**Kick-off: pole-mounted vacuum circuit breaker, 12 kV**

Rural distribution utilities need a three-phase outdoor vacuum circuit breaker for 10 kV overhead lines. It switches and protects a branch line from the top of a pole, where line crews rarely climb. We plan for 2,000 a year.

**Electrical duty**
- 12 kV, 630 A, 50 Hz. 20 kA for 4 s, 50 kA peak.
- Withstand 42 kV for one minute and 75 kV impulse.
- Outdoor creepage 31 mm per kV, so 372 mm.
- 10,000 operations.

**Operation**
- A lineman on the ground with a hook stick must be able to charge, close and open it without any supply, pulling no more than 250 N. He must see from there whether it is open or closed, and whether it is ready to close.
- Remote operation uses 220 V DC, fused at 3 A. It must be ready to close within 10 s.
- An opening command must win at any moment, even during closing. One closing command may close it only once.
- It must trip on overcurrent with the control supply dead, at a choice of 400, 600 or 800 A.

**Surroundings**
- Rain, dust and sun, from -25 to +40 °C.
- The line may pull on any terminal with 500 N (IEC 62271-100).

**Size and mass**
- At most 750 mm across the line bracket, 900 mm deep and 1,100 mm high, everything included.
- At most 190 kg.

**What it must fit**
- Pole bracket: four M12 bolts on 436 x 536 mm.
- Six line lugs with 17 mm holes for M16 studs.
- One earth lug with a 13 mm hole for an M12 stud.
- One control cable, 11 to 17 mm in diameter.

Choice of processes and suppliers is open.

## Design

**What the brief comes down to**

Three demands shape the breaker. A 50 kA peak tries to blow closed contacts apart. Closing must deliver its energy in some 30 ms, from a 3 A supply or a man's arm. And every moving part that crosses the weather line is a leak for years.

**Keeping weather away from 12 kV**

1. **One dry tank for all three phases.** Separate outdoor poles would need a sealed moving rod each. In a common tank one rotating shaft crosses the wall, through a lip seal behind a V-ring.

2. **Bushings stand on the lid.** Each reaches 284 mm above its seat with its cap. Out of the side walls, even a tank only 220 mm wide would come to 220 + 2 x 284 = 788 mm, over the 750 allowed. The outer pairs splay by 10°, which spreads the terminals while the poles inside stay 145 mm apart.

3. **The lid is the chassis.** If the poles stood on the tank floor, their joints to the bushings would have to be made blind. Hung from the lid, poles, shaft and bushings are joined in the open and lift out together. The lid's top is stainless 304, because magnetic steel would heat round single conductors.

4. **Barriers make the tank small.** The bottles' metal is up to 88 mm across, at the ring between the ceramics, which leaves 57 mm between phases. Two epoxy frame walls and two moulded tub walls cross that gap. The link ends come to 59 mm from the tank wall, with a silicone boot and a tub wall between.

5. **Creepage.** Four silicone sheds, 87 and 106 mm across, give about 375 mm from the cover's top edge to the terminal collar.

**Holding contacts shut at 50 kA**

6. **Contact force.** Repulsion at one contact spot of 0.8 mm radius is 10⁻⁷ x 50,000² x ln(25/0.8), about 0.9 kN. A spring of 7 mm wire presses each pole with about 1.6 kN at touch and 2 kN after 3 mm of wipe. The gap is 11 mm.

7. **Copper.** Links and bars are 40 x 8 mm: 630/320 = 2 A/mm². The required M16 stud has only 157 mm²: at 20 kA it would carry 127 A/mm² and by itself heat by over 600 K in 4 s. So the rod keeps its 20 mm, with 64 A/mm² and some 110 K, up to a copper collar screwed on it under the lug, and the stud has only to clamp.

**Closing with 3 A or one arm**

8. **A charged spring, not a solenoid.** Closing takes 16 J for the contact springs (3 x 1.8 kN x 3 mm) and 38 J for the two opening springs (2 x 645 N x 29.3 mm). Air pressure on the bellows gives some back, leaving about 47 J before friction. The closing spring gives (810 + 2,100)/2 N x 50 mm, about 73 J, of which some 70 J arrive while the cam still lifts. A solenoid doing that in 30 ms would draw 2.3 kW, or over 10 A. A magnetic actuator also needs stored electricity, which a lineman does not have.

9. **Charging.** A 70 W motor turns the camshaft at 20 rpm x 20/90, so 188° takes 7 s. By hand, a 328 mm lever gains two of 24 ratchet teeth a stroke, which makes seven strokes.

10. **Opening must always win.** The cam closes the poles through a toggle whose knee is held by a latch. Turning a half-shaft frees the latch, and the toggle collapses wherever the cam stands. A latch on the cam itself could not release halfway through closing. A relay locks out a repeated closing command. A remote opening command given during closing waits for the trip coil's auxiliary contact, which makes by the end of the stroke of some 30 ms, and then opens the breaker; so the separate controller must hold every opening command for 200 ms. That function is not in the model, and the buyer has yet to confirm it.

11. **Tripping without supply.** Ring transformers on the outer phases feed two 5 A coils, and a tap switch selects 400, 600 or 800 A. At 630 A on the top tap a coil carries 630/160 = 3.9 A.

**Stopping the contacts without bounce**

12. **Oil dashpot.** It takes about 34 J over 16 mm, a mean of 2.1 kN. Rubber alone, yielding 5 mm, would peak near 14 kN. The silicone oil escapes past a land only 1 mm long, so cold changes the force little. A rubber buffer is the end stop.

**Reaching it from the ground**

13. **Mechanism in its own box on the lid's front end.** Inside the tank, lever, rings and pointers would each need a seal. Outside, a 19 mm hexagon joins it to the main shaft and four M10 bolts hold it. The lever and two pull rings take the hook stick; two pointers show contacts and spring.

**Making 2,000 a year**

- **Tank and lid:** mostly cut S235 sheet, folded or pressed where needed and then welded. The 3 mm tank walls get pressed beads against bulging. Seal seat, bosses and beam posts are machined after welding, because heat would pull them out of line.
- **Mechanism plates:** laser-cut S355, with all bearing seats bored in one set-up.
- **Bushing covers, 12,000:** die-cast A380, 3 mm walls, 2° of draft.
- **Tubs, 6,000:** pressed SMC, 3 mm walls, 1° of draft.
- **Pole cranks, 6,000:** C45 drop forgings with 5° of draft, reamed in one set-up.
- **Bushing cores, pole frames, insulating rods:** epoxy gelled round their metal inserts.
- **Sheds:** injected silicone, on a tapered mandrel that draws out at the foot.
- **Terminal collars, 12,000:** turned from 30 mm copper bar, tapped M20 x 1.5 and tinned.
- **Cam, latch, half-shaft:** 16MnCr5, case-hardened; latch and half-shaft are ground where they bear on each other.
- **Interrupters:** alumina, Kovar, copper and stainless parts, brazed.
- **Bought:** motor, bearings, roller clutch, seals, switches, relay, counter, terminals, glands, relief valve and fasteners.

**Putting it together**

1. Weld tank and lid; machine the lid.
2. Braze the interrupters; cast the epoxy parts.
3. Build poles and dashpot on the beam, slide in the main shaft and pin its cranks. Set the wipe at the threaded drive rods.
4. Bolt the beam under the lid; fit bushings, transformers, links and boots.
5. Build the mechanism between its plates, and hook the main springs only once both plates are joined. Wire it on the bench, push it on to the hexagon, bolt it and connect the transformers.
6. Fit tubs and gasket in the tank, lower the lid, bolt it down and fit the bonding strap.
7. Add hood, pointers, rings, terminal collars and hardware, and labels.

**Check against the brief**

| Target | Verdict |
|---|---|
| 2,000 a year | Processes chosen for it; not costed |
| 750 x 900 x 1,100 mm | Met: about 680 x 777 x 979, lever at its widest, flap shut |
| 190 kg | To be tested: estimate 165 kg |
| 630 A | To be tested for temperature rise |
| 20 kA for 4 s, 50 kA peak | To be tested, above all the collar's thread, where the current leaves the rod |
| 42 kV and 75 kV | To be tested |
| Creepage 372 mm | Met: about 375 mm |
| Hook stick, 250 N | To be tested: estimate 150 N at the lever, 50 N at the rings |
| State seen from the ground | To be tested |
| Ready in 10 s | Met at the motor's rated speed: 7 s |
| 3 A supply | Rated currents fit: motor 0.6 A, each shunt coil 0.45 A; the motor's starting current is to be tested |
| Opening wins; closes once | Toggle and relay are there; open until the buyer's controller is sure to hold a remote opening command for 200 ms, then to be tested |
| Trip with dead supply, three settings | Missed so far: the three settings are there, but the coil strikes with 9 N and a dry half-shaft needs 15 N |
| -25 to +40 °C, rain, dust, sun | To be tested |
| 500 N on a terminal | To be tested: 500 N x 219 mm, from lug to the core's clamped collar, puts 139 MPa in the 20 mm rod, even without its epoxy |
| 10,000 operations | To be tested |
| Bracket, lugs, earth, cable | Met: 14 mm holes on 436 x 536, M16 and M12 studs, M25 gland for 11 to 17 mm |

**Weak spots**

- **Closing margin.** Friction takes 10 to 13 J, but with dry joints it may reach 17.5 J. Then 70 - 47 - 17.5 leaves under 6 J. A stronger spring would load lever, motor and prop more. Before release the closing speed left by dry joints has to be worked out; if it is too low, the spring and these three must be resized together.
- **Overcurrent release.** The half-shaft needs about 8 N at the coil, or 15 N when dry. The coil pulls 9 N as it strikes and 25 N where the latch lets go. It relies on the plunger's free run, so aged samples must be tried. A stuck release leaves a fault burning, so before release the coil must strike with 15 N, with the free run as reserve, and yet stay down at the 3.9 A of rated current. The stronger coil and its heat, a stiffer plunger spring and larger transformer cores have to be worked out; the model does not have them yet.

design.py (build123d, millimetres) builds the pieces and their assembly, and ends with product, the parts list, where each made piece names the folder of its shop programs. Its other words: bodies: what moves as one, the first standing still; joins: how the copies of a body hold; joints: a tree, each at 0 in the pose drawn; after: joints that move first; holds_by: the pair that keeps a setting, or hand, or load; stops: copies that meet at the end of a range; loops: pins that close a linkage; couples: gears, screws, belts and cables; followers: pushed along until they touch; springs: their two ends; cables: drawn only; order: each copy with the way it comes from, and how far; show: about six seconds of the product at work; stands: false if it is held, hung or bolted down; mounted: what a wall, door or bench holds; comes_out: pulls right out; along: threaded on before the wire is fixed; yearly: how many are made in a year; spec: the ratings, loads, sizes and flows of such a product; drives: what moves each axis; harnesses: wires and cables with their ends, holds and runs, cut to length; fills: oil, gas, sand, potting or vacuum in a vessel, not drawn. Part 1 of 7:

FILE: design.py
"""Outdoor 12 kV, 630 A pole-mounted vacuum circuit breaker with a common tank and a spring mechanism, open and discharged."""
from math import acos, atan2, cos, degrees, dist, pi, radians, sin, sqrt, tan

from build123d import *


ORIGIN = (0, 0)
ABOVE = (Align.CENTER, Align.CENTER, Align.MIN)
BELOW = (Align.CENTER, Align.CENTER, Align.MAX)
CUT = Mode.SUBTRACT
FLIP, FACING = Rot(180, 0, 0), Rot(90, 0, 0)


def polar(centre, radius, angle):
    return centre[0] + radius * cos(radians(angle)), centre[1] + radius * sin(radians(angle))


def heading(a, b):
    return degrees(atan2(b[1] - a[1], b[0] - a[0]))


def seen_from(origin, point):
    return point[0] - origin[0], point[1] - origin[1]


def corner_angle(a, b, opposite):
    return degrees(acos((a * a + b * b - opposite * opposite) / (2 * a * b)))


def knee(a, reach_a, b, reach_b, side):
    """Where two links from a and b meet; side 1 is left of the line from a to b."""
    return polar(a, reach_a, heading(a, b) + side * corner_angle(reach_a, dist(a, b), reach_b))


RATED_KV, RATED_AMPS = 12, 630

# ---- Fits
RUN, SLIP, TIGHT, END_PLAY, LASER_PLAY = 0.05, 0.01, 0.03, 0.2, 0.3
ROOT_R = 0.5  # inside corners of quenched and moulded pieces
NEEDLE_FIT = 0.015  # seat N6 of a drawn cup
CLEARANCE = {3: 3.4, 4: 4.5, 5: 5.5, 6: 6.6, 8: 9, 10: 11, 12: 13.5, 16: 17}
PITCH = {3: 0.5, 4: 0.7, 5: 0.8, 6: 1, 8: 1.25, 10: 1.5, 12: 1.75, 16: 2}  # ISO 261 coarse
TAP_RUN_OUT, DRILL_POINT = 2, 140  # pitches of core hole under a blind thread; degrees

# ---- Standard parts
HEX_HEAD = {6: (10, 4), 8: (13, 5.3), 10: (16, 6.4), 12: (18, 7.5), 16: (24, 10)}
NUT_H = {6: 5.2, 8: 6.8, 12: 10.8, 16: 14.8}
THIN_NUT_H = {10: 5, 12: 6}
WASHER = {8: (8.4, 16, 1.6), 10: (10.5, 20, 2), 12: (13, 24, 2.5), 16: (17, 30, 3)}
LARGE = {4: (4.3, 12, 1), 12: (13, 37, 3)}  # ISO 7093
SHIM = {25: (25.1, 35, 1)}  # DIN 988
CONICAL = {8: (8.4, 18, 2), 12: (13, 29, 3)}  # DIN 6796, drawn flat as tightened
CONTACT_WASHER = {16: (16.4, 32, 2.5)}  # conical, NF E 25-511, drawn flat as tightened
SERRATED = {4: (4.3, 8, 0.5)}  # DIN 6798 A, drawn flat as tightened
SOCKET_HEAD = {5: (8.5, 4), 6: (10, 5), 8: (13, 6), 10: (16, 8)}
CLINCH_SHANK, CLINCH_HOLE = 6.4, 6.35  # self-clinching nut M5
PAN_HEAD = {3: (5.6, 2.4), 4: (8, 3.1), 5: (9.5, 3.7)}
TAPPING_PILOT = {2.9: 2.3, 4.2: 3.3}
E_CLIP = {3.2: (7, 0.6), 6: (12, 0.7), 8: (16, 1), 10: (20, 1.2), 12: (23, 1.3)}
BALL = {12: (21, 5, 23, 1.1, 15), 25: (42, 9, 45, 2, 30), 30: (47, 9, 50, 2, 35)}  # F6801, F6905, F6906: outside, width, flange, its thickness, inner ring
NEEDLE = {9: (13, 8), 10: (14, 10), 12: (16, 10), 20: (26, 10)}  # HK0908, HN1010, HK1210, HK2010: outside, width
BUSH = {12: (14, 7, 20, 1), 18: (20, 12, 26, 1)}  # ISO 3547: outside, length, flange, its thickness

# ---- Tank
TANK_W, TANK_L, TANK_T, TANK_CORNER, TANK_RETURN, ROOT_GAP = 450, 500, 3, 6, 11, 0.2
PAD_T, RAIL_H, RAIL_FOOT, RAIL_T = 2, 35, 26, 4
GUSSET_X, GUSSET_L, GUSSET_TOE = 212, 140, 3
FLOOR_T, FLOOR_LEDGE = 5, 5
FLOOR_Z, RAIL_Y = PAD_T + RAIL_H + FLOOR_T, RAIL_T - FLOOR_LEDGE - TANK_L / 2
FOOT_X, FOOT_Y, FOOT_HOLE = 218, 268, 14  # M12 bolts to the pole bracket
RIM_Z, RIM_T, RIM_W, RIM_L = 589, 6, 500, 548
RIB_Z, RIB_H, RIB_R, RIB_FRAME, RIB_CORNER, RIB_REACH = 436, 3, 9, (124, 96), 12, (368, 264)
HOLDER_L, HOLDER_H, HOLDER_D, HOLDER_T, HOLDER_Z = 218, 134, 20, 2, 205
LABEL_T = 1
SIDE_LABEL, SIDE_LABEL_HOLES = (208, 122), (198, 112)
LUG_X, LUG_Y, LUG_W, LUG_T, LUG_L, LUG_LEAN = 246, 234, 30, 6, 37, 12
EARTH_Y, EARTH_Z, EARTH_BOSS, EARTH_STUD, EARTH_L = -150, 110, 12, 12, 30
TUB_L, TUB_W, TUB_H, TUB_T, TUB_STUDS = 424, 143, 485, 3, [(-170, -35), (-170, 35)]  # the earthed studs keep away from the bars
TUB_DRAFT = 2 * TUB_H * tan(radians(1))
DRYER_AT, DRYER = (-140, 500), (110, 24, 60)

# ---- Lid
LID_W, LID_L, LID_T = 452, 562, 3
LID_END_T, SILL_T = 6, 6
GASKET_T, GASKET_STOP_D, GASKET_HOLE, SQUEEZE = 4, 12, 11.6, 1  # gaskets as fitted; free, they are thicker by the squeeze
FLANGE_Z = RIM_Z + RIM_T + GASKET_T + LID_T
FLANGE_W, FLANGE_LIP = 510, 13
LID_BOLT_X, LID_BOLT_PITCH, LID_BOLTS = 240, 88, 7
LID_STUD_Y, LID_STUD_PITCH, LID_STUDS, LID_STUD_L, LID_STUD_HOLE = 263, 96, 4, 25, 10  # welded under each sill, so that no thread leads inside
LID_INSIDE = LID_L / 2 - LID_END_T
DECK_Z, DECK_Y, RIDGE_Y = 695, 92, 102
EYE_Y, EYE_R, EYE_LEG, EYE_WIRE = 200, 15, 22, 6
MOUNT_D, MOUNT_SPIGOT, MOUNT_SPIGOT_L, MOUNT_TAP = 20, 14, 7, (10, 20)  # a tap is (thread, depth)
SEAL_D, SEAL_W, SEAL_SEAT, SEAL_HOUSING_D, SEAL_HOUSING_L, SHAFT_PASS = 40, 7, 7.5, 52, 21, 34  # DIN 3760 seal 30 x 40 x 7
V_RING_T, V_RING_FOOT, V_RING_L = 5, 5.5, 7  # V-ring VA 50, as fitted
VALVE, VALVE_AT, VALVE_THREAD, VALVE_FLATS, VALVE_L, VALVE_BAR = 30, (-80, 640), 10, 36, 22, 0.15  # M30 x 1.5
BOND_Y, BOND_ZS, BOND_W, BOND_T = -LID_BOLT_PITCH / 2, (530, 662), 40, 5  # 200 mm2 carry 20 kA for 4 s
BOND_PAD, BOND_PAD_T, BOND_STUD_L, BOND_BOW, BOND_SLOPE = 50, 4, 25, FLANGE_W / 2 + 3, 45
BOND_XS = [-width / 2 - BOND_PAD_T for width in (TANK_W, LID_W)]

# ---- Bushings, measured along their axes from the lid's outer face
ROW_X, SPLAY, OUTER_SEAT_Z = 139, 10, 693.5
POLE_PITCH, TAIL = 145, 300
SEAT_Y = POLE_PITCH + TAIL * sin(radians(SPLAY))
PHASES = (-1, 0, 1)
COVER_W, COVER_H, COVER_T, COVER_CORNER, COVER_HOLE = 108, 39, 3, 8, 53
SEAT_HOLE, SEAT_BOLTS, COVER_BOSS, COVER_TAP, COVER_RIB_FOOT = 46, 80, 14, (8, 20), 6
ROD_D, CORE_D, CORE_TOP_D, TAIL_D, COLLAR_D, COLLAR_TOP = 20, 36, 32, 42, 80, 23
COLLAR_KEY_R, COLLAR_KEY_W, COLLAR_KEYWAY_W = 34, 4, 5
TRUNK_D, TRUNK_FOOT, TRUNK_TOP = 42, 35, 221
SHED_FIRST, SHED_PITCH, SHED_DIAMETERS = 70, 37, (87, 106, 87, 106)
STUD, STUD_TOP = 16, 281  # stud M16
TERMINAL_COLLAR, ROD_PITCH = (30, 27, 21), 1.5  # diameter, flats and length; screwed on the rod's end, M20 x 1.5
ROD_SHOULDER = TRUNK_TOP + TERMINAL_COLLAR[2] - 0.5  # the lug bears on the collar alone
ROD_END, ROD_TAP, ROD_KNURL = 0.5 - TAIL, (12, 29), 25
TAIL_PAD_D, TAIL_PAD_T, TAIL_NECK_D, TAIL_PAD_L = 40, 15, 26, 35
CAP_D, CAP_H, CAP_T, CAP_NOTCH = 50, 51, 3, (32, 24)
CAP_TURNS = (150, 120, 120, 120, 120, -70)
CT_D, CT_H, CT_EAR = 96, 92, 20
CT_CORE, CT_WRAP, CT_RATIOS = (58, 84, 75), 3, (400, 600, 800)  # the core drives its release at 1.8 T on the lowest tap
CT_INSERT_D, CT_INSERT_L, CT_TAP, CT_LEAD_D = 8, 12, (4, 9), 3
CT_PINS = ("S1", "S2", "S3", "S4")
CT_FACE, CT_ROW_R, CT_PITCH, CT_BOSS_H = -56, 57, 14, 20  # the terminals look down along the bushing, toward the lid's mouth
CT_TERMINALS = [polar(polar(ORIGIN, CT_ROW_R, -45), (k - 1.5) * CT_PITCH, 45) for k in range(len(CT_PINS))]
CT_TURNS = (-90, 0, 0)  # the front one's leads leave along the sill

# ---- Poles
MAIN = (0, 650)
SHAFT_D, SHAFT_HEX, SHAFT_HEX_L, SHAFT_FRONT, SHAFT_REAR, SHAFT_PIN_D = 25, 19, 25, -260, 225, 8
CRANK_R, CRANK_W, POLE_LINK, LINK_T, PIN_D = 28, 26, 50, 4, 10
CRANK_HUB, CRANK_EYE, FORGING_DRAFT = 40, 22, 5
CONTACT_GAP, WIPE, PIN_DROP = 11, 3, 63
CRANK_OPEN = corner_angle(CRANK_R, PIN_DROP, POLE_LINK)
SWING = CRANK_OPEN - corner_angle(CRANK_R, PIN_DROP + CONTACT_GAP + WIPE, POLE_LINK)
CRANK_PIN = polar(MAIN, CRANK_R, CRANK_OPEN - 90)
CUP_PIN = (0, MAIN[1] - PIN_DROP)
CUP_D, CUP_SEAT, DRIVE_ROD_D, ROD_SLOT = 52, 18, 18, 15
CUP_BOSS, CUP_BORE, CUP_DEPTH, DRIVE_COLLAR_D, DRIVE_COLLAR_T, DRIVE_STUD_L = 34, 46, 40, 40, 6, 31
CUP_TOP, PRELOAD_STUD, PRELOAD_STUD_L = 12, 12, 16
CONTACT_SPRING = dict(wire=7, outer=42, active_coils=4, free_length=67, fitted_length=56, ends="closed")  # 1570 N at touch, 2000 N closed
DRIVE_COLLAR = -CUP_SEAT - CONTACT_SPRING["fitted_length"]
DRIVE_STUD = DRIVE_COLLAR - DRIVE_COLLAR_T
BEAM_Z, BEAM_W, BEAM_L, BEAM_H, BEAM_T = 543, 136, 480, 45, 4
HANGER_W, HANGER_T, HANGER_SCREW_X, HANGER_TAP, HANGER_FOOT = 54, 15, 17, (8, 19), BEAM_Z + BEAM_T - MAIN[1]
POST_X, POST_D, POST_TAP = 45, 20, (10, 24)
HANGER_YS = [k * POLE_PITCH / 2 for k in (-3, -1, 1, 3)]
GUIDE_D, GUIDE_FLANGE, GUIDE_T, GUIDE_REACH, GUIDE_ROOT = 58, 68, 3, 16, 1
FRAME_W, FRAME_MOUTH, FRAME_T, FRAME_END, FRAME_BOLTS = 108, 54, 6, 14, (68, 72)
SLEEVE_D, SLEEVE_FLANGE, SLEEVE_FLANGE_T = 14, 20, 5
SLEEVE_L = FRAME_END + SLEEVE_FLANGE_T
SHELF_Z, SHELF_SCREW_Y, SHELF_TAP = 140, 31, (8, 11)
BAR_W, BAR_T, LEG_X, LINK_BEND = 40, 8, 102, 10
FOILS, FOIL_T = 16, 0.5  # like the bars, they reach 180 degrees C in 4 s at 20 kA
PACK_T = FOILS * FOIL_T
BOOT_T, TAIL_BOOT_BORE, TAIL_BOOT_LAP, STEM_BOOT = 4, 49, 10, (BAR_W + 2, 88, 12)  # the lap is on the bushing's resin; the room is width, length, corner

# ---- Oil dashpot, measured up from the beam
# It bites once the contacts are 1.5 apart, holds their mean speed to 1.1 m/s, and takes about 34 J in the last 21 degrees: 2.4 kN and 55 bar, 2.6 kN at -25 degrees C.
# Its check valve refills it within 30 ms of a closing.
DASHPOT_ARM, DASHPOT_DIP, DASHPOT_Y, DASHPOT_STROKE, DASHPOT_SPARE = 44, 3.5, 213, 16, 1
DASHPOT_D, DASHPOT_BORE, DASHPOT_FLARE, DASHPOT_WELL, DASHPOT_FLOOR, DASHPOT_TAP = 32, 24, 0.8, 15, 17, (8, 10)
DASHPOT_ROLLER_D, DASHPOT_ROLLER_W, DASHPOT_JOURNAL, DASHPOT_STUD_SEAT = 24, 12, 14, 12
PORTS, PORT_D, PORT_R = 6, 3, 8.75
CHECK_D, CHECK_T, CHECK_LIFT, CHECK_NECK, CHECK_HEAD, CHECK_HEAD_T, CHECK_SHANK, CHECK_SHANK_L = 22, 1, 1, 10, 18, 2, 6, 6
DASHPOT_SPRING = dict(wire=1.1, outer=14, active_coils=6, free_length=40, fitted_length=13, ends="closed")  # 13 to 31 N
PISTON_D, PISTON_LAND = DASHPOT_BORE - 3 * RUN, 1
PISTON_T, PISTON_COLLAR, PISTON_ROD, ROD_CORD, ROD_GROOVE = 6, 8, 10, 2, (13.4, 2.5)  # O-ring 10 x 2, ISO 3601
PLUG, PLUG_PITCH, PLUG_L, PLUG_TAP, PLUG_HEAD, PLUG_SEAL = 27, 1.5, 12, 13, 6, 2  # sealing ring DIN 7603 A 27 x 32
CHECK_Z = DASHPOT_FLOOR + DASHPOT_SPRING["fitted_length"]
PISTON_Z = CHECK_Z + CHECK_HEAD_T + CHECK_T + CHECK_LIFT
DASHPOT_H = PISTON_Z + PISTON_T + PISTON_COLLAR + DASHPOT_STROKE + PLUG_L - PLUG_SEAL

# ---- Vacuum interrupter, measured up from the shelf
BOTTLE_D, BOTTLE_BORE, CERAMIC_Z, CERAMIC_H, SHIELD_T = 88, 76, 24, 63, 1
BASE_T, BOTTLE_H, BOTTLE_LID_T, END_CAP_D, SEAL_RING_Z = 16, 164, 1.5, 84, 12
STEM_D, STEM_BOTTOM, STEM_TOP, STEM_FLAT, STEM_GUIDE_D = 25, -18, 196, 11, 36  # closed, the clamp stands 8 over the guide, and 5 with worn contacts
STEM_COLLAR, STEM_SPIGOT, STEM_TAP, FIXED_TAP = 30, 12, (12, 22), (12, 42)
CONTACT_D, CONTACT_T, CONTACT_Z, CONTACT_SLOTS, CONTACT_SLOT_W = 50, 5, 66, 6, 2
CONTACT_SLOT = polar(ORIGIN, 16.5, 0), polar(ORIGIN, 28, 37)
BELLOWS = dict(outer=52, inner=38, free_length=48, fitted_length=40)
BELLOWS_Z = BOTTLE_H - BOTTLE_LID_T - BELLOWS["fitted_length"]
FIXED_BACK, MOVING_BACK = CONTACT_Z - CONTACT_T, CONTACT_Z + CONTACT_GAP + CONTACT_T
STEM_SHOULDER, STEM_FLAT_L = BELLOWS_Z - SHIELD_T - MOVING_BACK, 63
# Drawn shells: hole, outside diameter, height, thickness, inner radius
VAPOUR_SHIELD, END_SHIELD, BELLOWS_SHIELD = (54, 68, 62, SHIELD_T, 5), (56, 72, 14, SHIELD_T, 3), (STEM_D + 0.1, 59, 18, SHIELD_T, 2.5)
MOVING_END_CAP = (STEM_GUIDE_D, END_CAP_D, BOTTLE_H - CERAMIC_Z - 2 * CERAMIC_H - SHIELD_T, BOTTLE_LID_T, 4)
VAPOUR_SHIELD_Z, RING_BORE, RING_COLLAR, GETTER_X = 40, VAPOUR_SHIELD[1] + 0.1, 6, 22
STEM_GUIDE_T, STEM_GUIDE_L, STEM_SLEEVE_R = 3, 25, STEM_D / 2 + 2.4
HOOK_W, HOOK_T, HOOK_ROOT, HOOK_TIP, HOOK_BARB = 7, 1.4, -14, -BOTTLE_LID_T - 0.1, 0.6  # 1% of strain on the way in
GUIDE_TONGUE_W, GUIDE_TONGUE = 70, FRAME_W / 2 - FRAME_T - END_PLAY
CLAMP_TOP, CLAMP_SKIRT, CLAMP_EAR, CLAMP_SLIT = 5, 10, 29, 3
CLAMP_SCREW = 19, (CLAMP_TOP - CLAMP_SKIRT) / 2
INSERT_L, INSERT_HEX, INSERT_LAND, INSULATOR_D, INSULATOR_L = 30, 8, 2, 38, 130
INSERT_D, INSERT_FLATS, INSERT_STUD_L, INSERT_TAP, INSERT_GROOVES = 20, 24, 37, (12, 21), (8, 17)
BAR_Z, PACK_Z = SHELF_Z + STEM_BOTTOM - BAR_T, SHELF_Z + STEM_TOP + CLAMP_TOP
INSULATOR_Z = PACK_Z + PACK_T + LARGE[12][2] + CONICAL[12][2] + INSERT_HEX

# ---- Mechanism box
BOX_W, BOX_T, BOX_FRONT, BOX_REAR, BOX_Z, ROOF_Z = 428, 1.5, -460, -299, 453, 723
ROOF_EAVE, ROOF_LIP = 8, 7
ROOF_SEAL, ROOF_SQUEEZE, BACKING_NOTCH_W, BACKING_NOTCH_H = (BOX_W - 3 * BOX_T, 5, 11), 1.4, 64, 4
HOOD_FOOT, SPINDLE_HOLE = 20, 14
KNUCKLE_X, KNUCKLE_PITCH, KNUCKLE_W, KNUCKLE_R = 30, 146, 21, 5.5
KNUCKLE = (BOX_FRONT + BOX_T / 2, BOX_Z - BOX_T + KNUCKLE_R)
FLAP_W, FLAP_REACH, FLAP_SCREW, FLAP_SWING = 326, 57, 83, 190
FLAP_BAY_X, FLAP_BAY_W, FLAP_BAY_REACH = 42, 108, 74  # the opening runs back to the front plate under the control terminals
FLAP_CATCH = FLAP_BAY_X, KNUCKLE[0] + FLAP_SCREW
SLOT_COVER_Y, SLOT_COVER_T, SLOT_COVER_SCREWS = -390.5, 1, [(-17, -5), (-17, 5)]
POSITION_LABEL, POSITION_LABEL_AT = (148, 90), (-58, 602)
RATING_LABEL, RATING_LABEL_AT = (95, 58), (135, 513)
RIVET_D, RIVET_INSET = 2.5, 4.5
POSITION_FLAG, POSITION_POINTS = (-59, 664), 254
CHARGE_FLAG, CHARGE_POINTS = (95, 671), 234
POINTER_L, POINTER_HUB, POINTER_T, POINTER_LEVEL = 75, 11.5, 2, 155
LEVER, LEVER_L, LEVER_W, LEVER_T, LEVER_RISE, LEVER_EYE = (70, 689.5), 328, 23, 5, 8, 12
LEVER_LEVEL, LEVER_STROKE = -26.5, 35
LEVER_RING, PULL_RING, PULL_EYE, PULL_EYE_Z = (6, 72), (5, 64), 9, 438  # a ring is (wire, mean diameter)

# ---- Mechanism
# Places are (x, z); a level is the distance forward from the rear plate's inner face.
MECH_Y, PLATE_T, SPAN = -311, 6, 68
FACE = SPAN + PLATE_T
BACK = -PLATE_T - BOX_T
PLATE_W, PLATE_BOTTOM, PLATE_TOP = 418, 462, 709
CLEAT_W, CLEAT_T, CLEAT_FOOT, CLEAT_LEG, CLEAT_X = 16, 3, 13, 18, 200  # foot and leg: from the corner to their holes
HOOD_CLEATS = [((x, BOX_Z + 2 * BOX_T + CLEAT_LEG), level) for level in (0, FACE) for x in (-CLEAT_X, CLEAT_X)]
HOOD_SCREWS = [(x, MECH_Y - level - CLEAT_FOOT) for (x, _), level in HOOD_CLEATS]
BUFFER, BUFFER_D, BUFFER_BORE, BUFFER_L = (38, 672), 28, 15, 24
PILLAR_D, PILLAR_SPIGOT, PILLAR_SPIGOT_L, PILLAR_TAP = 16, 12, PLATE_T - 0.5, (8, 16)
PILLARS = [(-193, 692), (193, 692), (-193, 502), (150, 476), BUFFER]
MOUNTS = [(-185, 612), (-185, 660), (185, 602), (-45, 624)]  # three stand at the open sides, and the last behind a hole for the socket
MOUNT_L, SOCKET_HOLE = BACK - MECH_Y - LID_L / 2, 26
FIXTURE_HOLES = [(-150, 695), (150, 695), (-188, 530), (165, 500)]
MID, CAM_T = 29, 12
CAM_LEVEL = MID - CAM_T / 2
CAMSHAFT, CAM_SEAT, CAM_JOURNAL, CAM_HUB, BOSS_D = (70, 580), 24, 20, 38, 34
KEY_W, KEY_H, KEY_L, KEY_SUNK, KEY_LEVEL, KEYWAY_TO = 8, 7, 56, 4, 34, CAM_SEAT / 2 + 3.3
CHARGED = 188
DWELL_R, ROLLER_D, CAM_START, CAM_RISE, CAM_CLEAR, CAM_STEPS = 46, 24, CHARGED - 4, 150, 1, 25
OUTPUT_D, OUTPUT_SEAT, OUTPUT_R, OUTPUT_OPEN, OUTPUT_LEVEL, SOCKET_DEPTH = 30, 36, 40, -92, -75, 26
SHAFT_JOURNAL, OUTPUT_JOURNAL, KNEE_JOURNAL = SHAFT_D - 2 * SLIP, OUTPUT_D - 2 * SLIP, PIN_D - 3 * SLIP
SOCKET_PILOT = SHAFT_HEX + 0.5, SOCKET_DEPTH + 4
TOGGLE_LINK, TOGGLE_PIN_D, LATCH_LINK, LATCH_LINK_T = 46, 12, 48, 3  # closed, the toggle stands 11 degrees short of straight
LATCH, LATCH_R = (-36, 545), 28
TOGGLE_PIN = polar(MAIN, OUTPUT_R, OUTPUT_OPEN)
KNEE_TRIPPED = knee(CAMSHAFT, DWELL_R + ROLLER_D / 2, TOGGLE_PIN, TOGGLE_LINK, 1)
KNEE_CLOSED = knee(CAMSHAFT, DWELL_R + ROLLER_D / 2, polar(MAIN, OUTPUT_R, OUTPUT_OPEN - SWING), TOGGLE_LINK, 1)
LATCH_PIN = knee(LATCH, LATCH_R, KNEE_TRIPPED, LATCH_LINK, -1)
LATCH_PIN_SET = knee(LATCH, LATCH_R, KNEE_CLOSED, LATCH_LINK, -1)
KNEE_RESET = knee(TOGGLE_PIN, TOGGLE_LINK, LATCH_PIN_SET, LATCH_LINK, 1)
LATCH_SWING = heading(LATCH, LATCH_PIN_SET) - heading(LATCH, LATCH_PIN)
LATCH_OVERRUN, LATCH_EYE = 1, 11
# The tripped latch brings up to 5.5 J, and sinks 4.5 into its buffer with 2.5 kN. The slot of its stop pin runs on past that.
LATCH_BUFFER_D, LATCH_SINK = 40, 14
LATCH_BUFFER = polar(LATCH_PIN, LATCH_EYE + LATCH_BUFFER_D / 2, heading(LATCH, LATCH_PIN) - 80)
RELEASE_Z, RELEASE_D, RELEASE_JOURNAL, RELEASE_FLAT, RELEASE = 525, 16, 12, 6, 18
TRIP, CLOSE = (-104, RELEASE_Z), (134, RELEASE_Z)
LATCH_POINTS = heading(LATCH, TRIP) - LATCH_SWING
HALF_SHAFT_D, TRIP_FLAT, TRIP_SWING = 24, 10, 18.3
LATCH_TIP = [(sqrt((dist(LATCH, TRIP) - short) ** 2 - y ** 2), y) for y, short in ((HALF_SHAFT_D / 2, 0.3), (HALF_SHAFT_D / 2 + 11, 2.8))]
STOP_R, LEVER_STOP_D, LEVER_STOP, LATCH_STOP_D, LATCH_STOP = 21, 12, -15, 10, 15
PADDLE_T, PADDLE_SCREWS, PADDLE_TAP, RETURN_ARM, RETURN_LEVEL = 3, (18, 54), (4, 9), 15, 7
PADDLE_ZS = RELEASE_Z + TRIP_FLAT, RELEASE_Z + RELEASE_FLAT
PULL_ARM, PULL_STROKE, PULL_W, PULL_T, PULL_GUIDES, GUIDE_PIN_D = 48, 15, 16, 3, (474, 506), 6
SPRING_PIN_D, PEG_TIP = 5, 3
PULL_PIN_ZS = [z + PADDLE_T + SPRING_PIN_D / 2 for z in PADDLE_ZS]
# The coil flings the closing paddle on; a pin stops it just past the ring's stroke, where it still lies beside the interlock's hook
CLOSING_SWING, PADDLE_STOP_ARM, PADDLE_STOP_D, PADDLE_STOP_L = RELEASE + 2, 53, 10, 14
PADDLE_STOP = polar(polar(CLOSE, PADDLE_STOP_ARM, -CLOSING_SWING), RELEASE_FLAT - PADDLE_STOP_D / 2, 90 - CLOSING_SWING)
INTERLOCK, INTERLOCK_SWING, INTERLOCK_KEEPER, INTERLOCK_TAB = (173, 657), [-1.27, 3.2], (158, 556), 36
INTERLOCK_PIN = polar(MAIN, 30, 0)
COIL_ARM, COIL_STROKE, COIL_LEVELS, COIL_Z, COIL_TURNS = 38, 13.5, (21, 67, 113), 516, ((-45, -45, -35), (-75,))
POT_D, POT_BORE, POT_L, POT_CAP, PLUNGER_D, PLUNGER_L, BOBBIN_L = 45, 40, 51, 6, 22, 36, 41
POT_WINDOW, POT_THROAT, POLE_STUD, POLE_TOP = 12, 23, 10, 8.5
WINDING_D, WINDING_L, WRAP_T = 38.3, BOBBIN_L - 3, 0.6
TAG_BLOCK_D, TAG_BLOCK_T, TAG_PASS, TAG_PITCH = 16, 5.5, 3, 7
TAG_D, TAG_COLLAR, TAG_L, TAG_OUT = 2, 3.4, 7.5, 4.5
PUSH_ROD_D, PUSH_ROD_FIT, PUSH_ROD_SEAT, PUSH_ROD_GROOVE, PLUNGER_REST = 4, 3.98, 15, 3.2, -POT_L - 9.5
CONE_D, CONE_L, CONE_ANGLE, WELL_D, WELL_TOP, PLUNGER_WELL = 21, 10, 60, 6.6, -1, 5
# The half-shaft needs 8 N, or 15 N when dry. An overcurrent coil lifts off its spring at 4.8 A and strikes the paddle after its free run;
# at 5 A its pull grows from 9 N there to 25 N where the latch goes, 1.7 before the plunger lands.
# A shunt coil stays down at 30% of its voltage, and at 70% strikes with over 30 N.
FREE_RUN, RELEASE_AMPS, SHUNT_AMPS = 6.7, 5, 0.45
PLUNGER_SPRING_Z = PLUNGER_REST + PLUNGER_L - PLUNGER_WELL
PLUNGER_SPRING = dict(wire=0.4, outer=6.2, active_coils=17, free_length=59, fitted_length=WELL_TOP - PLUNGER_SPRING_Z, ends="closed")  # 2.1 to 3 N
POT_CEILING, POLE_FACE = POT_CAP + BOBBIN_L - POT_L, PLUNGER_REST + PLUNGER_L - CONE_L + COIL_STROKE
BRACKET_W, BRACKET_H, BRACKET_T, BRACKET_RIB, BRACKET_SCREWS = 36, 30, 3, 24, [(-5, 22), (10, 22)]
RATCHET_TEETH, RATCHET_TIP, RATCHET_ROOT, RATCHET_PHASE, RATCHET_LEVEL, RATCHET_T, TOOTH_R = 24, 40, 35, 34, 4.5, 8, 0.5
PAWL_ARM, ARM_EYE, ARM_HUB, ARM_SEAT, ARM_LEVEL, ARM_T, LEVER_SHAFT_D, LEVER_PIN_LEVEL, PAWL_STUD_D = 40, 40, 30, 23, 17, 10, 18, 9, 8
DRIVE_PAWL, HOLDING_PAWL, PAWL_EYES = polar(LEVER, PAWL_ARM, LEVER_STROKE / 2), (36, 628), (8, 6)
DRIVE_STUD_SEAT, HOLDING_STUD_SEAT, PAWL_OVERTRAVEL = 12, 16, 3
MODULE, GEAR_TEETH, PINION_TEETH, BACKLASH, GEAR_LEVEL, GEAR_T, PINION_T, MESH = 1.5, 90, 20, 0.1, 46, 11, 16, 24
PINION = polar(CAMSHAFT, MODULE * (GEAR_TEETH + PINION_TEETH) / 2, MESH)
CLUTCH_D, CLUTCH_L, PINION_HUB, PINION_LEVEL = 20, 26, 26, GEAR_LEVEL + (GEAR_T - PINION_T) / 2
MOTOR_SPIGOT, MOTOR_SCREWS, MOTOR_AT, MOTOR_D, MOTOR_L = 36, [(-20, 22), (22, 22), (22, -20)], (29, -28, 28), 52, 100
MOTOR_AMPS, MOTOR_SHAFT, MOTOR_SPIGOT_L, PINION_CLIP = 0.6, 14, 3, PINION_LEVEL - E_CLIP[12][1]
PROP_ROLLER_R, PROP_ROLLER_D, ROLLER_JOURNAL, ROLLER_SEAT, PROP_LEVEL, PROP_T = 48, 18, 9, 8, 58.6, 8
PROP_HUB, PROP_SCREW = 26, 4
PROP_SEAT = polar(CAMSHAFT, PROP_ROLLER_R, heading(CAMSHAFT, CLOSE) + degrees(acos(PROP_ROLLER_R / dist(CAMSHAFT, CLOSE))))
PROP_ROLLER = polar(CAMSHAFT, PROP_ROLLER_R, heading(CAMSHAFT, PROP_SEAT) + CHARGED)
PROP_L, PROP_POINTS = dist(CLOSE, PROP_SEAT) - PROP_ROLLER_D / 2 - END_PLAY, heading(CLOSE, PROP_SEAT)
SPRING_CRANK_R, SPRING_CRANK_LEVEL, SPRING_CRANK_T, CROSS_PIN_LEVEL, HOOK_PIN_D = 25, 75, 15, 84.5, 16
CROSS_PIN_D, CROSS_PIN_L, ECCENTRIC_T, HOOK_SEAT = 6, 30, 4, 6
HOOK_JOURNAL, HOOK_ROLLER_D, HOOK_ROLLER_W = 12, 23.5, 12
ANCHOR, ANCHOR_D, CLOSING_LEVEL = (-190, CAMSHAFT[1]), 20, 118
HOOK_CLIP = CLOSING_LEVEL + HOOK_ROLLER_W / 2 + END_PLAY
CLOSING_HOOK = polar(CAMSHAFT, SPRING_CRANK_R, 180)
OPENING_HOOK, OPENING_LEVELS, OPENING_PIN_D = polar(MAIN, 45, 90 + SWING / 2), (SPAN / 4, 3 * SPAN / 4), 16
ECCENTRIC_D, ECCENTRIC, STRAP_L, ROCKER_R, FLAG_T = 44, polar(CAMSHAFT, 9, 66), 94, 18, 3
ROCKER_PIN = knee(CHARGE_FLAG, ROCKER_R, ECCENTRIC, STRAP_L, 1)
STRAP_LEVEL, ROCKER_LEVEL, FORK_LEVEL = 75.8, 79.2, 52.8
FORK_PIN_D, FORK_PIN = 6, polar(MAIN, 29, heading(MAIN, POSITION_FLAG) + SWING / 2)
SPINDLE_D, SPINDLE_FLAT, SPINDLE_BUSH_D, SPINDLE_BUSH_LEVEL, SPINDLE_TAP, SWITCH_FLAT = 10, 4, 14, 56, (4, 9), FACE + 5
SPINDLE_JOURNAL = SPINDLE_D - 2 * RUN  # 0.06 of play is left once it is plated and its bush is pressed in
POINTER_FLAT = 3  # deeper than the flat opposite, so that a pointer goes on one way only
ANCHOR_NECK, ROLLER_NECK, PILLAR_NECK, OPENING_NECK, PEG_NECK = 16, 21, 10, 9, 3.2
CLOSING_WIRE, OPENING_WIRE, NECK_PLAY = 8, 4.5, 0.5
CLOSING_EYE, OPENING_EYE, RESET_EYE = (32, 35), (16, 27), (7, 10)  # reduced eyes, bent with under 60% of the wire's strength: mean diameter, length from the coils

# Lengths run between the middles of the hooks' wire
CLOSING_SPRING = dict(wire=CLOSING_WIRE, outer=52, active_coils=19, free_length=230, ends="hooks",  # 810 to 2100 N: 70 J, against 47 of load and 10 to 13 of friction
                      fitted_length=dist(ANCHOR, CLOSING_HOOK) + (ANCHOR_NECK + ROLLER_NECK) / 2 + CLOSING_WIRE)
OPENING_SPRING = dict(wire=OPENING_WIRE, outer=30, active_coils=21, free_length=153, ends="hooks",  # two, of 470 to 820 N: 40 N m hold the contacts open against 22 from air and bellows
                      fitted_length=dist(PILLARS[0], OPENING_HOOK) + (PILLAR_NECK + OPENING_NECK) / 2 + OPENING_WIRE)
RESET_SPRING = dict(wire=1.8, outer=13, active_coils=28, free_length=72, fitted_length=105, ends="hooks")  # 90 N: three times what the lever's weight asks
RETURN_SPRING = dict(wire=0.8, outer=8, active_coils=26, free_length=36, fitted_length=54, ends="hooks")
TRIP_SPRING = dict(wire=0.6, outer=7, active_coils=30, free_length=32, fitted_length=50, ends="hooks")  # 3 N


def hooked(spring, start, angle, level):
    """The two pegs of a small extension spring, and its level."""
    return start, polar(start, spring["fitted_length"] - PEG_NECK - spring["wire"], angle), level


LEVER_RESET = hooked(RESET_SPRING, polar(LEVER, 28, -60), -5, 45.7)
LATCH_RESET = hooked(RESET_SPRING, polar(LATCH, 22, 40), 160, 16)
PAWL_RETURN = hooked(RETURN_SPRING, (62, 641), 0, 17.5)
SHAFT_RETURNS = [hooked(spring, (shaft[0] - RETURN_ARM, z + 0.6 * PADDLE_T), -90, RETURN_LEVEL) for spring, shaft, z in zip((TRIP_SPRING, RETURN_SPRING), (TRIP, CLOSE), PADDLE_ZS)]
PULL_RETURNS = [hooked(RETURN_SPRING, (shaft[0] + PULL_ARM, z), angle, 45.7) for shaft, z, angle in zip((TRIP, CLOSE), PULL_PIN_ZS, (112, 90))]
INTERLOCK_RETURN = hooked(RETURN_SPRING, polar(INTERLOCK, 33, 180), -90, END_PLAY + 20 - PEG_TIP)
PULL_XS = [shaft[0] + PULL_ARM for shaft in (TRIP, CLOSE)]
COIL_XS = [shaft[0] - COIL_ARM for shaft in (TRIP, CLOSE)]
COIL_CLEAT = COIL_XS[0] - BRACKET_W / 2 - CLEAT_LEG, COIL_Z + BRACKET_RIB - CLEAT_W / 2

# ---- Switches, terminals and wiring
# The spring crank's nose works the limit switch 5 degrees past dead centre, when the spring has begun to pull the cam on to the prop.
LIMIT_POINTS, LIMIT_CASE, LIMIT_SCREWS, LIMIT_ROLLER, LIMIT_ROLLER_D, LIMIT_TRAVEL = -40, (28, 20, 10), [(9, -4.5), (24, 4.5)], (-7, 0, 7), 6, 3
LIMIT_SWITCH, LIMIT_NOSE, LIMIT_NOSE_R = polar(CAMSHAFT, 50, LIMIT_POINTS), polar(ORIGIN, 34.5, LIMIT_POINTS + CHARGED + 5), 8
SWITCH_CASE, SWITCH_EARS, SWITCH_PITCH, SWITCH_ROW = (46, 46, 50), 60, 5, 30
AUX_PINS, TAP_PINS, TAP_SWITCH, TAP_STEP = (11, 12, 14, 21, 22, 24, 31, 32, 34), (11, 12, 13, 14, 31, 32, 33, 34), (-168, 642), 45
COUNTER, COUNTER_CASE, COUNTER_EARS, EAR_T = (8, 697), (30, 24, 45), 42, 3
RELAY, RELAY_CASE, RELAY_EARS, RELAY_ROW, RELAY_PINS = (54, 649), (30, 24, 45), 42, 27, ("A1", "A2", 13, 14, 21, 22)
TERMINAL_PITCH, TERMINAL_L, TERMINAL_H, TERMINAL_ENTRY, TERMINAL_BUTTON, TERMINAL_RAIL_T = 6.2, 28, 32, 18, 25, 1
CT_STRIP, CT_WAYS, CONTROL_STRIP, CONTROL_WAYS = (-52.5, 491), 6, (36, 494), 12
STAR_EARTH, RING_LUG_T = (-4, 470), 0.8
GLAND, GLAND_FLATS, GLAND_BORE, GLAND_H, GLAND_THREAD, GLAND_PASS = 25, 30, 17, 28, 8, 34  # EN 62444, M25 x 1.5
LEAD_THROUGH, CABLE_ENTRY, ENTRY_NOTCH = (-112, 642), (128, -395), 38
GROMMET_HOLE, GROMMET_BORE, GROMMETS = 22, 16, [LEAD_THROUGH, (-100, 479), (104, 484)]
CLIP_W, CLIP_T, CLIP_LEG = 10, EAR_T / 2, 7
LOOM_CLIP, LEAD_CLIP = 11, 6
CLIPS = {  # bore: place, and the way that the wires run
    LOOM_CLIP: [((2, 592), 90), ((-91, 605), 120)],
    LEAD_CLIP: [((-26, 524), 180), ((-82, 517), 20), ((58, 522), 0), ((112, 515), 145)],
}
TIE_MOUNT, TIE_STAND = (24, 10, 5), 12
SIDE_TIES, SIDE_TIE_Z, SILL_TIES, SILL_TIE_Y = (60, -30, -110, -170, -228), 616, (140, 55, -30), -261


# ---- Sketches that many pieces share

def outline(*points):
    """A point's third number rounds that corner."""
    with BuildSketch() as sketch:
        Polygon(*(point[:2] for point in points), align=None)
        for x, y, radius in (point for point in points if len(point) == 3):
            fillet(sketch.vertices().sort_by_distance((x, y, 0))[0], radius)
    return sketch.sketch


def half_section(*points):
    """(radius, height) points, to be revolved about Z."""
    return Plane.XZ * outline(*points)


def stepped(start, *steps, bore=0, lead=0.5, root=0):
    """Half section of a turned piece from height start, through steps of (diameter, height where it ends), with both ends chamfered."""
    points, z = [], start
    for d, end in steps:
        points += [(d / 2, z), (d / 2, end)]
        z = end
    for k in range(1, len(points) - 1, 2) if root else ():
        points[k + (points[k] > points[k + 1])] += (root,)
    first, last = points[0][0], points[-1][0]
    if lead:
        points = [(first - lead, start), (first, start + lead), *points[1:-1], (last, z - lead), (last - lead, z)]
    return half_section((bore / 2, start), *points, (bore / 2, z))


def blind_hole(d, depth):
    """Half section of a drilled hole below z = 0."""
    return half_section(ORIGIN, (0, -depth - d / 2 / tan(radians(DRILL_POINT / 2))), (d / 2, -depth), (d / 2, 0))


def tapped_hole(d, depth):
    """Half section of a blind thread below z = 0, with its core hole and the drill's point."""
    core, floor = round(d - PITCH[d], 1) / 2, -depth - TAP_RUN_OUT * PITCH[d]
    return half_section(ORIGIN, (0, floor - core / tan(radians(DRILL_POINT / 2))), (core, floor), (core, -depth), (d / 2, -depth), (d / 2, 0))


def tangent_angle(a, b, radius_a, radius_b):
    return degrees(acos((radius_a - radius_b) / dist(a, b)))


def arm(a, radius_a, b, radius_b):
    """Two eyes and the tangents between them."""
    along, spread = heading(a, b), tangent_angle(a, b, radius_a, radius_b)
    with BuildSketch() as sketch:
        with BuildLine():
            heel = ThreePointArc(*(polar(a, radius_a, along + turn) for turn in (spread, 180, -spread)))
            toe = ThreePointArc(*(polar(b, radius_b, along + turn) for turn in (-spread, 0, spread)))
            Line(heel @ 1, toe @ 0)
            Line(toe @ 1, heel @ 0)
        make_face()
    return sketch.sketch


def web(*eyes):
    """Eyes of (centre, radius), anticlockwise, and the tangents round them."""
    ways = [heading(a, b) - tangent_angle(a, b, radius_a, radius_b) for (a, radius_a), (b, radius_b) in zip(eyes, (*eyes[1:], eyes[0]))]
    with BuildSketch() as sketch:
        with BuildLine():
            arcs = [CenterArc(*eye, start, (end - start) % 360) for eye, start, end in zip(eyes, (ways[-1], *ways), ways)]
            for before, after in zip((arcs[-1], *arcs), arcs):
                Line(before @ 1, after @ 0)
        make_face()
    return sketch.sketch


def folded(points, thickness, radius):
    """Section of bent sheet: one face follows the points, the metal lies to their left, and the bends have this inner radius."""
    ways = [heading(a, b) for a, b in zip(points, points[1:])]
    turns = [0, *((b - a + 180) % 360 - 180 for a, b in zip(ways, ways[1:])), 0]
    other = [polar(p, thickness / cos(radians(turn / 2)), way + 90 + turn / 2) for p, way, turn in zip(points, [ways[0], *ways], turns)]
    with BuildSketch() as sketch:
        Polygon(*points, *reversed(other), align=None)
        for near, far, turn in zip(points, other, turns):
            if turn:
                inner, outer = (far, near) if turn > 0 else (near, far)
                fillet(sketch.vertices().sort_by_distance((*inner, 0))[0], radius)
                fillet(sketch.vertices().sort_by_distance((*outer, 0))[0], radius + thickness)
    return sketch.sketch


def circles(diameter, *places):
    with BuildSketch() as sketch:
        with Locations(*(places or [ORIGIN])):
            Circle(diameter / 2)
    return sketch.sketch


def rounded(width, height, radius):
    with BuildSketch() as sketch:
        RectangleRounded(width, height, radius)
    return sketch.sketch


def hexagon(across_flats):
    with BuildSketch() as sketch:
        RegularPolygon(across_flats / 2, 6, major_radius=False)
    return sketch.sketch


def flatted(diameter, flat, *angles):
    """A circle with a flat at this distance from its centre, toward each angle."""
    with BuildSketch() as sketch:
        Circle(diameter / 2)
        for angle in angles:
            with Locations(polar(ORIGIN, flat + diameter / 2, angle)):
                Rectangle(diameter, diameter, rotation=angle, mode=CUT)
    return sketch.sketch


def keyway_section():
    return outline((0, -KEY_W / 2), (KEYWAY_TO, -KEY_W / 2, ROOT_R), (KEYWAY_TO, KEY_W / 2, ROOT_R), (0, KEY_W / 2))  # DIN 6885 keyway


def keyed_bore():
    with BuildSketch() as sketch:
        Circle(CAM_SEAT / 2)
        add(keyway_section())
    return sketch.sketch


def gear_outline(teeth):
    """Involute teeth of 20 degrees, the first on +x."""
    pitch = MODULE * teeth / 2
    base, root, tip = pitch * cos(radians(20)), pitch - 1.25 * MODULE, pitch + MODULE
    start = max(base, root)

    def involute(r):
        return sqrt((r / base) ** 2 - 1) - acos(base / r)

    def flank(r, tooth, side):
        half = (pi * MODULE / 2 - BACKLASH) / (2 * pitch) + involute(pitch) - involute(max(r, base))
        return polar(ORIGIN, r, tooth * 360 / teeth + side * degrees(half))

    with BuildLine() as tooth:
        for side in (-1, 1):
            ThreePointArc(*(flank(r, 0, side) for r in (start, pitch, tip)))
            if start > root:
                Line(flank(root, 0, side), flank(start, 0, side))
        RadiusArc(flank(tip, 0, -1), flank(tip, 0, 1), -tip)
        RadiusArc(flank(root, 0, 1), flank(root, 1, -1), -root)
    return Face(Wire([Rot(0, 0, k * 360 / teeth) * edge for k in range(teeth) for edge in tooth.edges()]))


def corners(width, height, centre=ORIGIN):
    return [(centre[0] + i * width / 2, centre[1] + j * height / 2) for i, j in ((-1, -1), (1, 1), (-1, 1), (1, -1))]


def pair(spacing, centre=ORIGIN):
    return [(centre[0] + i * spacing / 2, centre[1]) for i in (-1, 1)]


def around(centre, offsets):
    return [(centre[0] + x, centre[1] + y) for x, y in offsets]


def rivet_places(size, centre=ORIGIN):
    return corners(size[0] - 2 * RIVET_INSET, size[1] - 2 * RIVET_INSET, centre)


def strip_screws(ways, centre=ORIGIN):
    return pair((ways + 3.5) * TERMINAL_PITCH, centre)


def slope_z(y):
    """Height of the lid's sloping ends."""
    return OUTER_SEAT_Z + (SEAT_Y - abs(y)) * tan(radians(SPLAY))


def seat(x, phase):
    """Where a bushing's axis leaves the lid."""
    return Pos(x, phase * SEAT_Y, OUTER_SEAT_Z if phase else DECK_Z) * Rot(-phase * SPLAY, 0, 0)


RAIL_HOLES = pair(2 * FOOT_X, (0, -RAIL_Y - FOOT_Y))
LID_BOLT_PLACES = [(x, (k - (LID_BOLTS - 1) / 2) * LID_BOLT_PITCH) for x in (-LID_BOLT_X, LID_BOLT_X) for k in range(LID_BOLTS)]
LID_STUD_PLACES = [((k - (LID_STUDS - 1) / 2) * LID_STUD_PITCH, y) for y in (LID_STUD_Y, -LID_STUD_Y) for k in range(LID_STUDS)]
LID_PROFILE = [(y, DECK_Z if abs(y) == DECK_Y else slope_z(y)) for y in (LID_INSIDE, RIDGE_Y, DECK_Y, -DECK_Y, -RIDGE_Y, -LID_INSIDE)]
POST_PLACES = corners(2 * POST_X, POLE_PITCH)
HANGER_SCREWS = [p for y in HANGER_YS for p in pair(2 * HANGER_SCREW_X, (0, y))]
FRAME_BOLT_PLACES = [p for phase in PHASES for p in corners(*FRAME_BOLTS, (0, phase * POLE_PITCH))]
SHELF_SCREWS = [(0, -SHELF_SCREW_Y), (0, SHELF_SCREW_Y)]

FRAME_SLEEVES = [*(Pos(*p, BEAM_Z - SHELF_Z - FRAME_END) for p in corners(*FRAME_BOLTS)), *(Pos(*p, -FRAME_END) for p in SHELF_SCREWS)]
SHAFT_COLLAR_W = 16
SHIM_Y = HANGER_YS[-1] - HANGER_T / 2 - BALL[SHAFT_D][3] - END_PLAY
SHAFT_COLLAR_Y = SHIM_Y - SHIM[SHAFT_D][2] - SHAFT_COLLAR_W / 2
POLE_YS = [phase * POLE_PITCH for phase in PHASES]
SHAFT_ANGLE, SHAFT_PIN_YS = CRANK_OPEN - 90, [*POLE_YS, -SHAFT_COLLAR_Y, SHAFT_COLLAR_Y]
DASHPOT = -DASHPOT_ARM, DASHPOT_Y
DASHPOT_ROLLER = -DASHPOT_ARM, MAIN[1] - DASHPOT_DIP
KNUCKLE_XS = [k * KNUCKLE_PITCH for k in (-1, 0, 1)]
POLE_GRIP = CRANK_W + 2 * (END_PLAY + LINK_T)
TOGGLE_GRIP = CAM_T + 2 * (END_PLAY + LINK_T)
KNEE_GRIP = TOGGLE_GRIP + 2 * (END_PLAY + LATCH_LINK_T)
PLATE_SEATS = [BALL[OUTPUT_D][0] - SLIP, BOSS_D, BUSH[LEVER_SHAFT_D][0], BALL[RELEASE_JOURNAL][0] - SLIP, BUSH[RELEASE_JOURNAL][0], ANCHOR_D, PILLAR_SPIGOT]
RELEASE_SHOULDER = BUSH[RELEASE_JOURNAL][3] + END_PLAY
CLOSING_FLAT = PADDLE_SCREWS[0] - 5, SPAN - RELEASE_SHOULDER
TRIP_FLATS = [(PADDLE_SCREWS[0] - 5, CAM_LEVEL - 0.25), (PADDLE_SCREWS[1] - 5, PADDLE_SCREWS[1] + 5)]
TRIP_NOTCH, TRIP_NOTCH_W, TRIP_NOTCH_FLOOR, TRIP_JOURNAL = heading(TRIP, LATCH) + 23.5, CAM_T + 2, -2, RELEASE_JOURNAL - SLIP
ARM_BACK = BUSH[LEVER_SHAFT_D][3] + END_PLAY - ARM_LEVEL
ARM_HOLES = [(DRIVE_STUD_SEAT, seen_from(LEVER, DRIVE_PAWL)), (LEVER_STOP_D, polar(ORIGIN, STOP_R, LEVER_STOP)), (SPRING_PIN_D, seen_from(LEVER, LEVER_RESET[0]))]


# ---- Tank

def rib_form(radius):
    """The round beads that are pressed into every wall: a frame with four rays."""
    with BuildPart() as form:
        frame = rounded(*RIB_FRAME, RIB_CORNER).wire()
        sweep(Plane(frame @ 0, z_dir=frame % 0) * circles(2 * radius), frame)
        for centre, end in zip(corners(*(size - 2 * RIB_CORNER for size in RIB_FRAME)), corners(*RIB_REACH)):
            ray = Plane(centre, x_dir=seen_from(centre, end), z_dir=(0, 0, 1))
            with BuildSketch(ray):
                add(arm((RIB_CORNER + radius / 2, 0), radius, (dist(centre, end), 0), radius))
                split(bisect_by=Plane.XZ)
            revolve(axis=Axis(ray.origin, ray.x_dir))
    return Pos(0, RIB_Z - FLOOR_Z, RIB_H - RIB_R) * form.part


def ribbed_wall(section, over=0):
    with BuildPart() as wall:
        add(rib_form(RIB_R))
        split(bisect_by=Plane.XY)
        extrude(Plane.XZ.offset(over) * section, RIM_Z - FLOOR_Z + 2 * over, dir=(0, 1, 0))
        add(rib_form(RIB_R - TANK_T), mode=CUT)
    return wall.part


def make_tank_side():
    half = TANK_L / 2
    return ribbed_wall(folded([(half, -TANK_RETURN), (half, 0), (-half, 0), (-half, -TANK_RETURN)], TANK_T, TANK_CORNER))


def make_tank_end():
    half = TANK_W / 2 - TANK_RETURN - ROOT_GAP
    return ribbed_wall(folded([(half, 0), (-half, 0)], TANK_T, TANK_CORNER))


def make_tank_floor():
    with BuildPart() as floor:
        extrude(rounded(TANK_W + 2 * FLOOR_LEDGE, TANK_L + 2 * FLOOR_LEDGE, 2), -FLOOR_T)
    return floor.part


def rim_frame(width, thickness, bolt_hole, stud_hole):
    with BuildPart() as frame:
        extrude(rounded(width, RIM_L, 4), thickness)
        extrude(rounded(TANK_W - 2 * TANK_T, TANK_L - 2 * TANK_T, TANK_CORNER), thickness, mode=CUT)
        extrude(circles(bolt_hole, *LID_BOLT_PLACES), thickness, mode=CUT)
        extrude(circles(stud_hole, *LID_STUD_PLACES), thickness, mode=CUT)
    return frame.part


def make_tank_rim():
    return rim_frame(RIM_W, RIM_T, CLEARANCE[8], LID_STUD_HOLE)


def make_lid_gasket():
    return rim_frame(RIM_W + 3, GASKET_T + SQUEEZE, GASKET_HOLE, GASKET_HOLE)


def make_foot_rail():
    with BuildPart() as rail:
        section = outline((0, 0), (0, RAIL_H), (-RAIL_T, RAIL_H), (-RAIL_T, RAIL_T), (-RAIL_T - RAIL_FOOT, RAIL_T), (-RAIL_T - RAIL_FOOT, 0))
        extrude(Plane.YZ * section, TANK_W / 2 + FLOOR_LEDGE, both=True)
        extrude(circles(FOOT_HOLE, *RAIL_HOLES), RAIL_T, mode=CUT)
    return rail.part


def make_foot_pad():
    with BuildPart() as pad:
        extrude(rounded(24, 24, 3), PAD_T)
        extrude(circles(FOOT_HOLE), PAD_T, mode=CUT)
    return pad.part


def make_rail_gusset():
    with BuildPart() as gusset:
        extrude(Plane.YZ * outline(ORIGIN, (0, -RAIL_H), (GUSSET_TOE, -RAIL_H), (GUSSET_L, -GUSSET_TOE), (GUSSET_L, 0)), RAIL_T / 2, both=True)
    return gusset.part


def make_sling_lug():
    with BuildPart() as lug:
        Box(LUG_T, LUG_W, 2 * LUG_L)
        split(bisect_by=Plane.XY.rotated((0, -LUG_LEAN, 0)), keep=Keep.BOTTOM)
    return lug.part


def make_dryer_pocket():
    with BuildPart() as pocket:  # holds the desiccant against the tank's wall
        width, depth, height = DRYER
        extrude(Plane.YZ * folded([(-HOLDER_T, -16), (-HOLDER_T, -HOLDER_T), (-depth - HOLDER_T, -HOLDER_T), (-depth - HOLDER_T, height)][::-1], HOLDER_T, HOLDER_T),
                width / 2, both=True)
        with BuildSketch(Plane.XZ.offset(depth)):
            with Locations((0, height / 2 + 2)):
                with GridLocations(20, 0, 5, 1):
                    SlotOverall(40, 10, rotation=90)
        extrude(amount=HOLDER_T, mode=CUT)
    return pocket.part


def pan(length, width, depth, thickness):
    """A sheet with four edges folded down from z = 0, relieved at the corners."""
    with BuildPart() as tray:
        for plane, half, other in ((Plane.XZ, length / 2, width / 2), (Plane.YZ, width / 2, length / 2)):
            extrude(plane * folded([(half, -depth), (half, 0), (-half, 0), (-half, -depth)], thickness, thickness), other - 2 * thickness, both=True)
    return tray.part


def make_label_holder():
    with BuildPart() as holder:
        add(pan(HOLDER_L, HOLDER_H, HOLDER_D, HOLDER_T))
        extrude(circles(TAPPING_PILOT[4.2], *corners(*SIDE_LABEL_HOLES)), -HOLDER_T, mode=CUT)
    return holder.part


def label(size, hole, places):
    with BuildPart() as plate:
        extrude(rounded(*size, 2), LABEL_T)
        extrude(circles(hole, *places), LABEL_T, mode=CUT)
    return plate.part


def make_side_label():
    return label(SIDE_LABEL, CLEARANCE[4], corners(*SIDE_LABEL_HOLES))


def make_earth_stud():
    with BuildPart() as stud:  # stud M12
        revolve(stepped(0, (30, EARTH_BOSS), (EARTH_STUD, EARTH_BOSS + EARTH_L), lead=1.2), Axis.Z)
    return stud.part
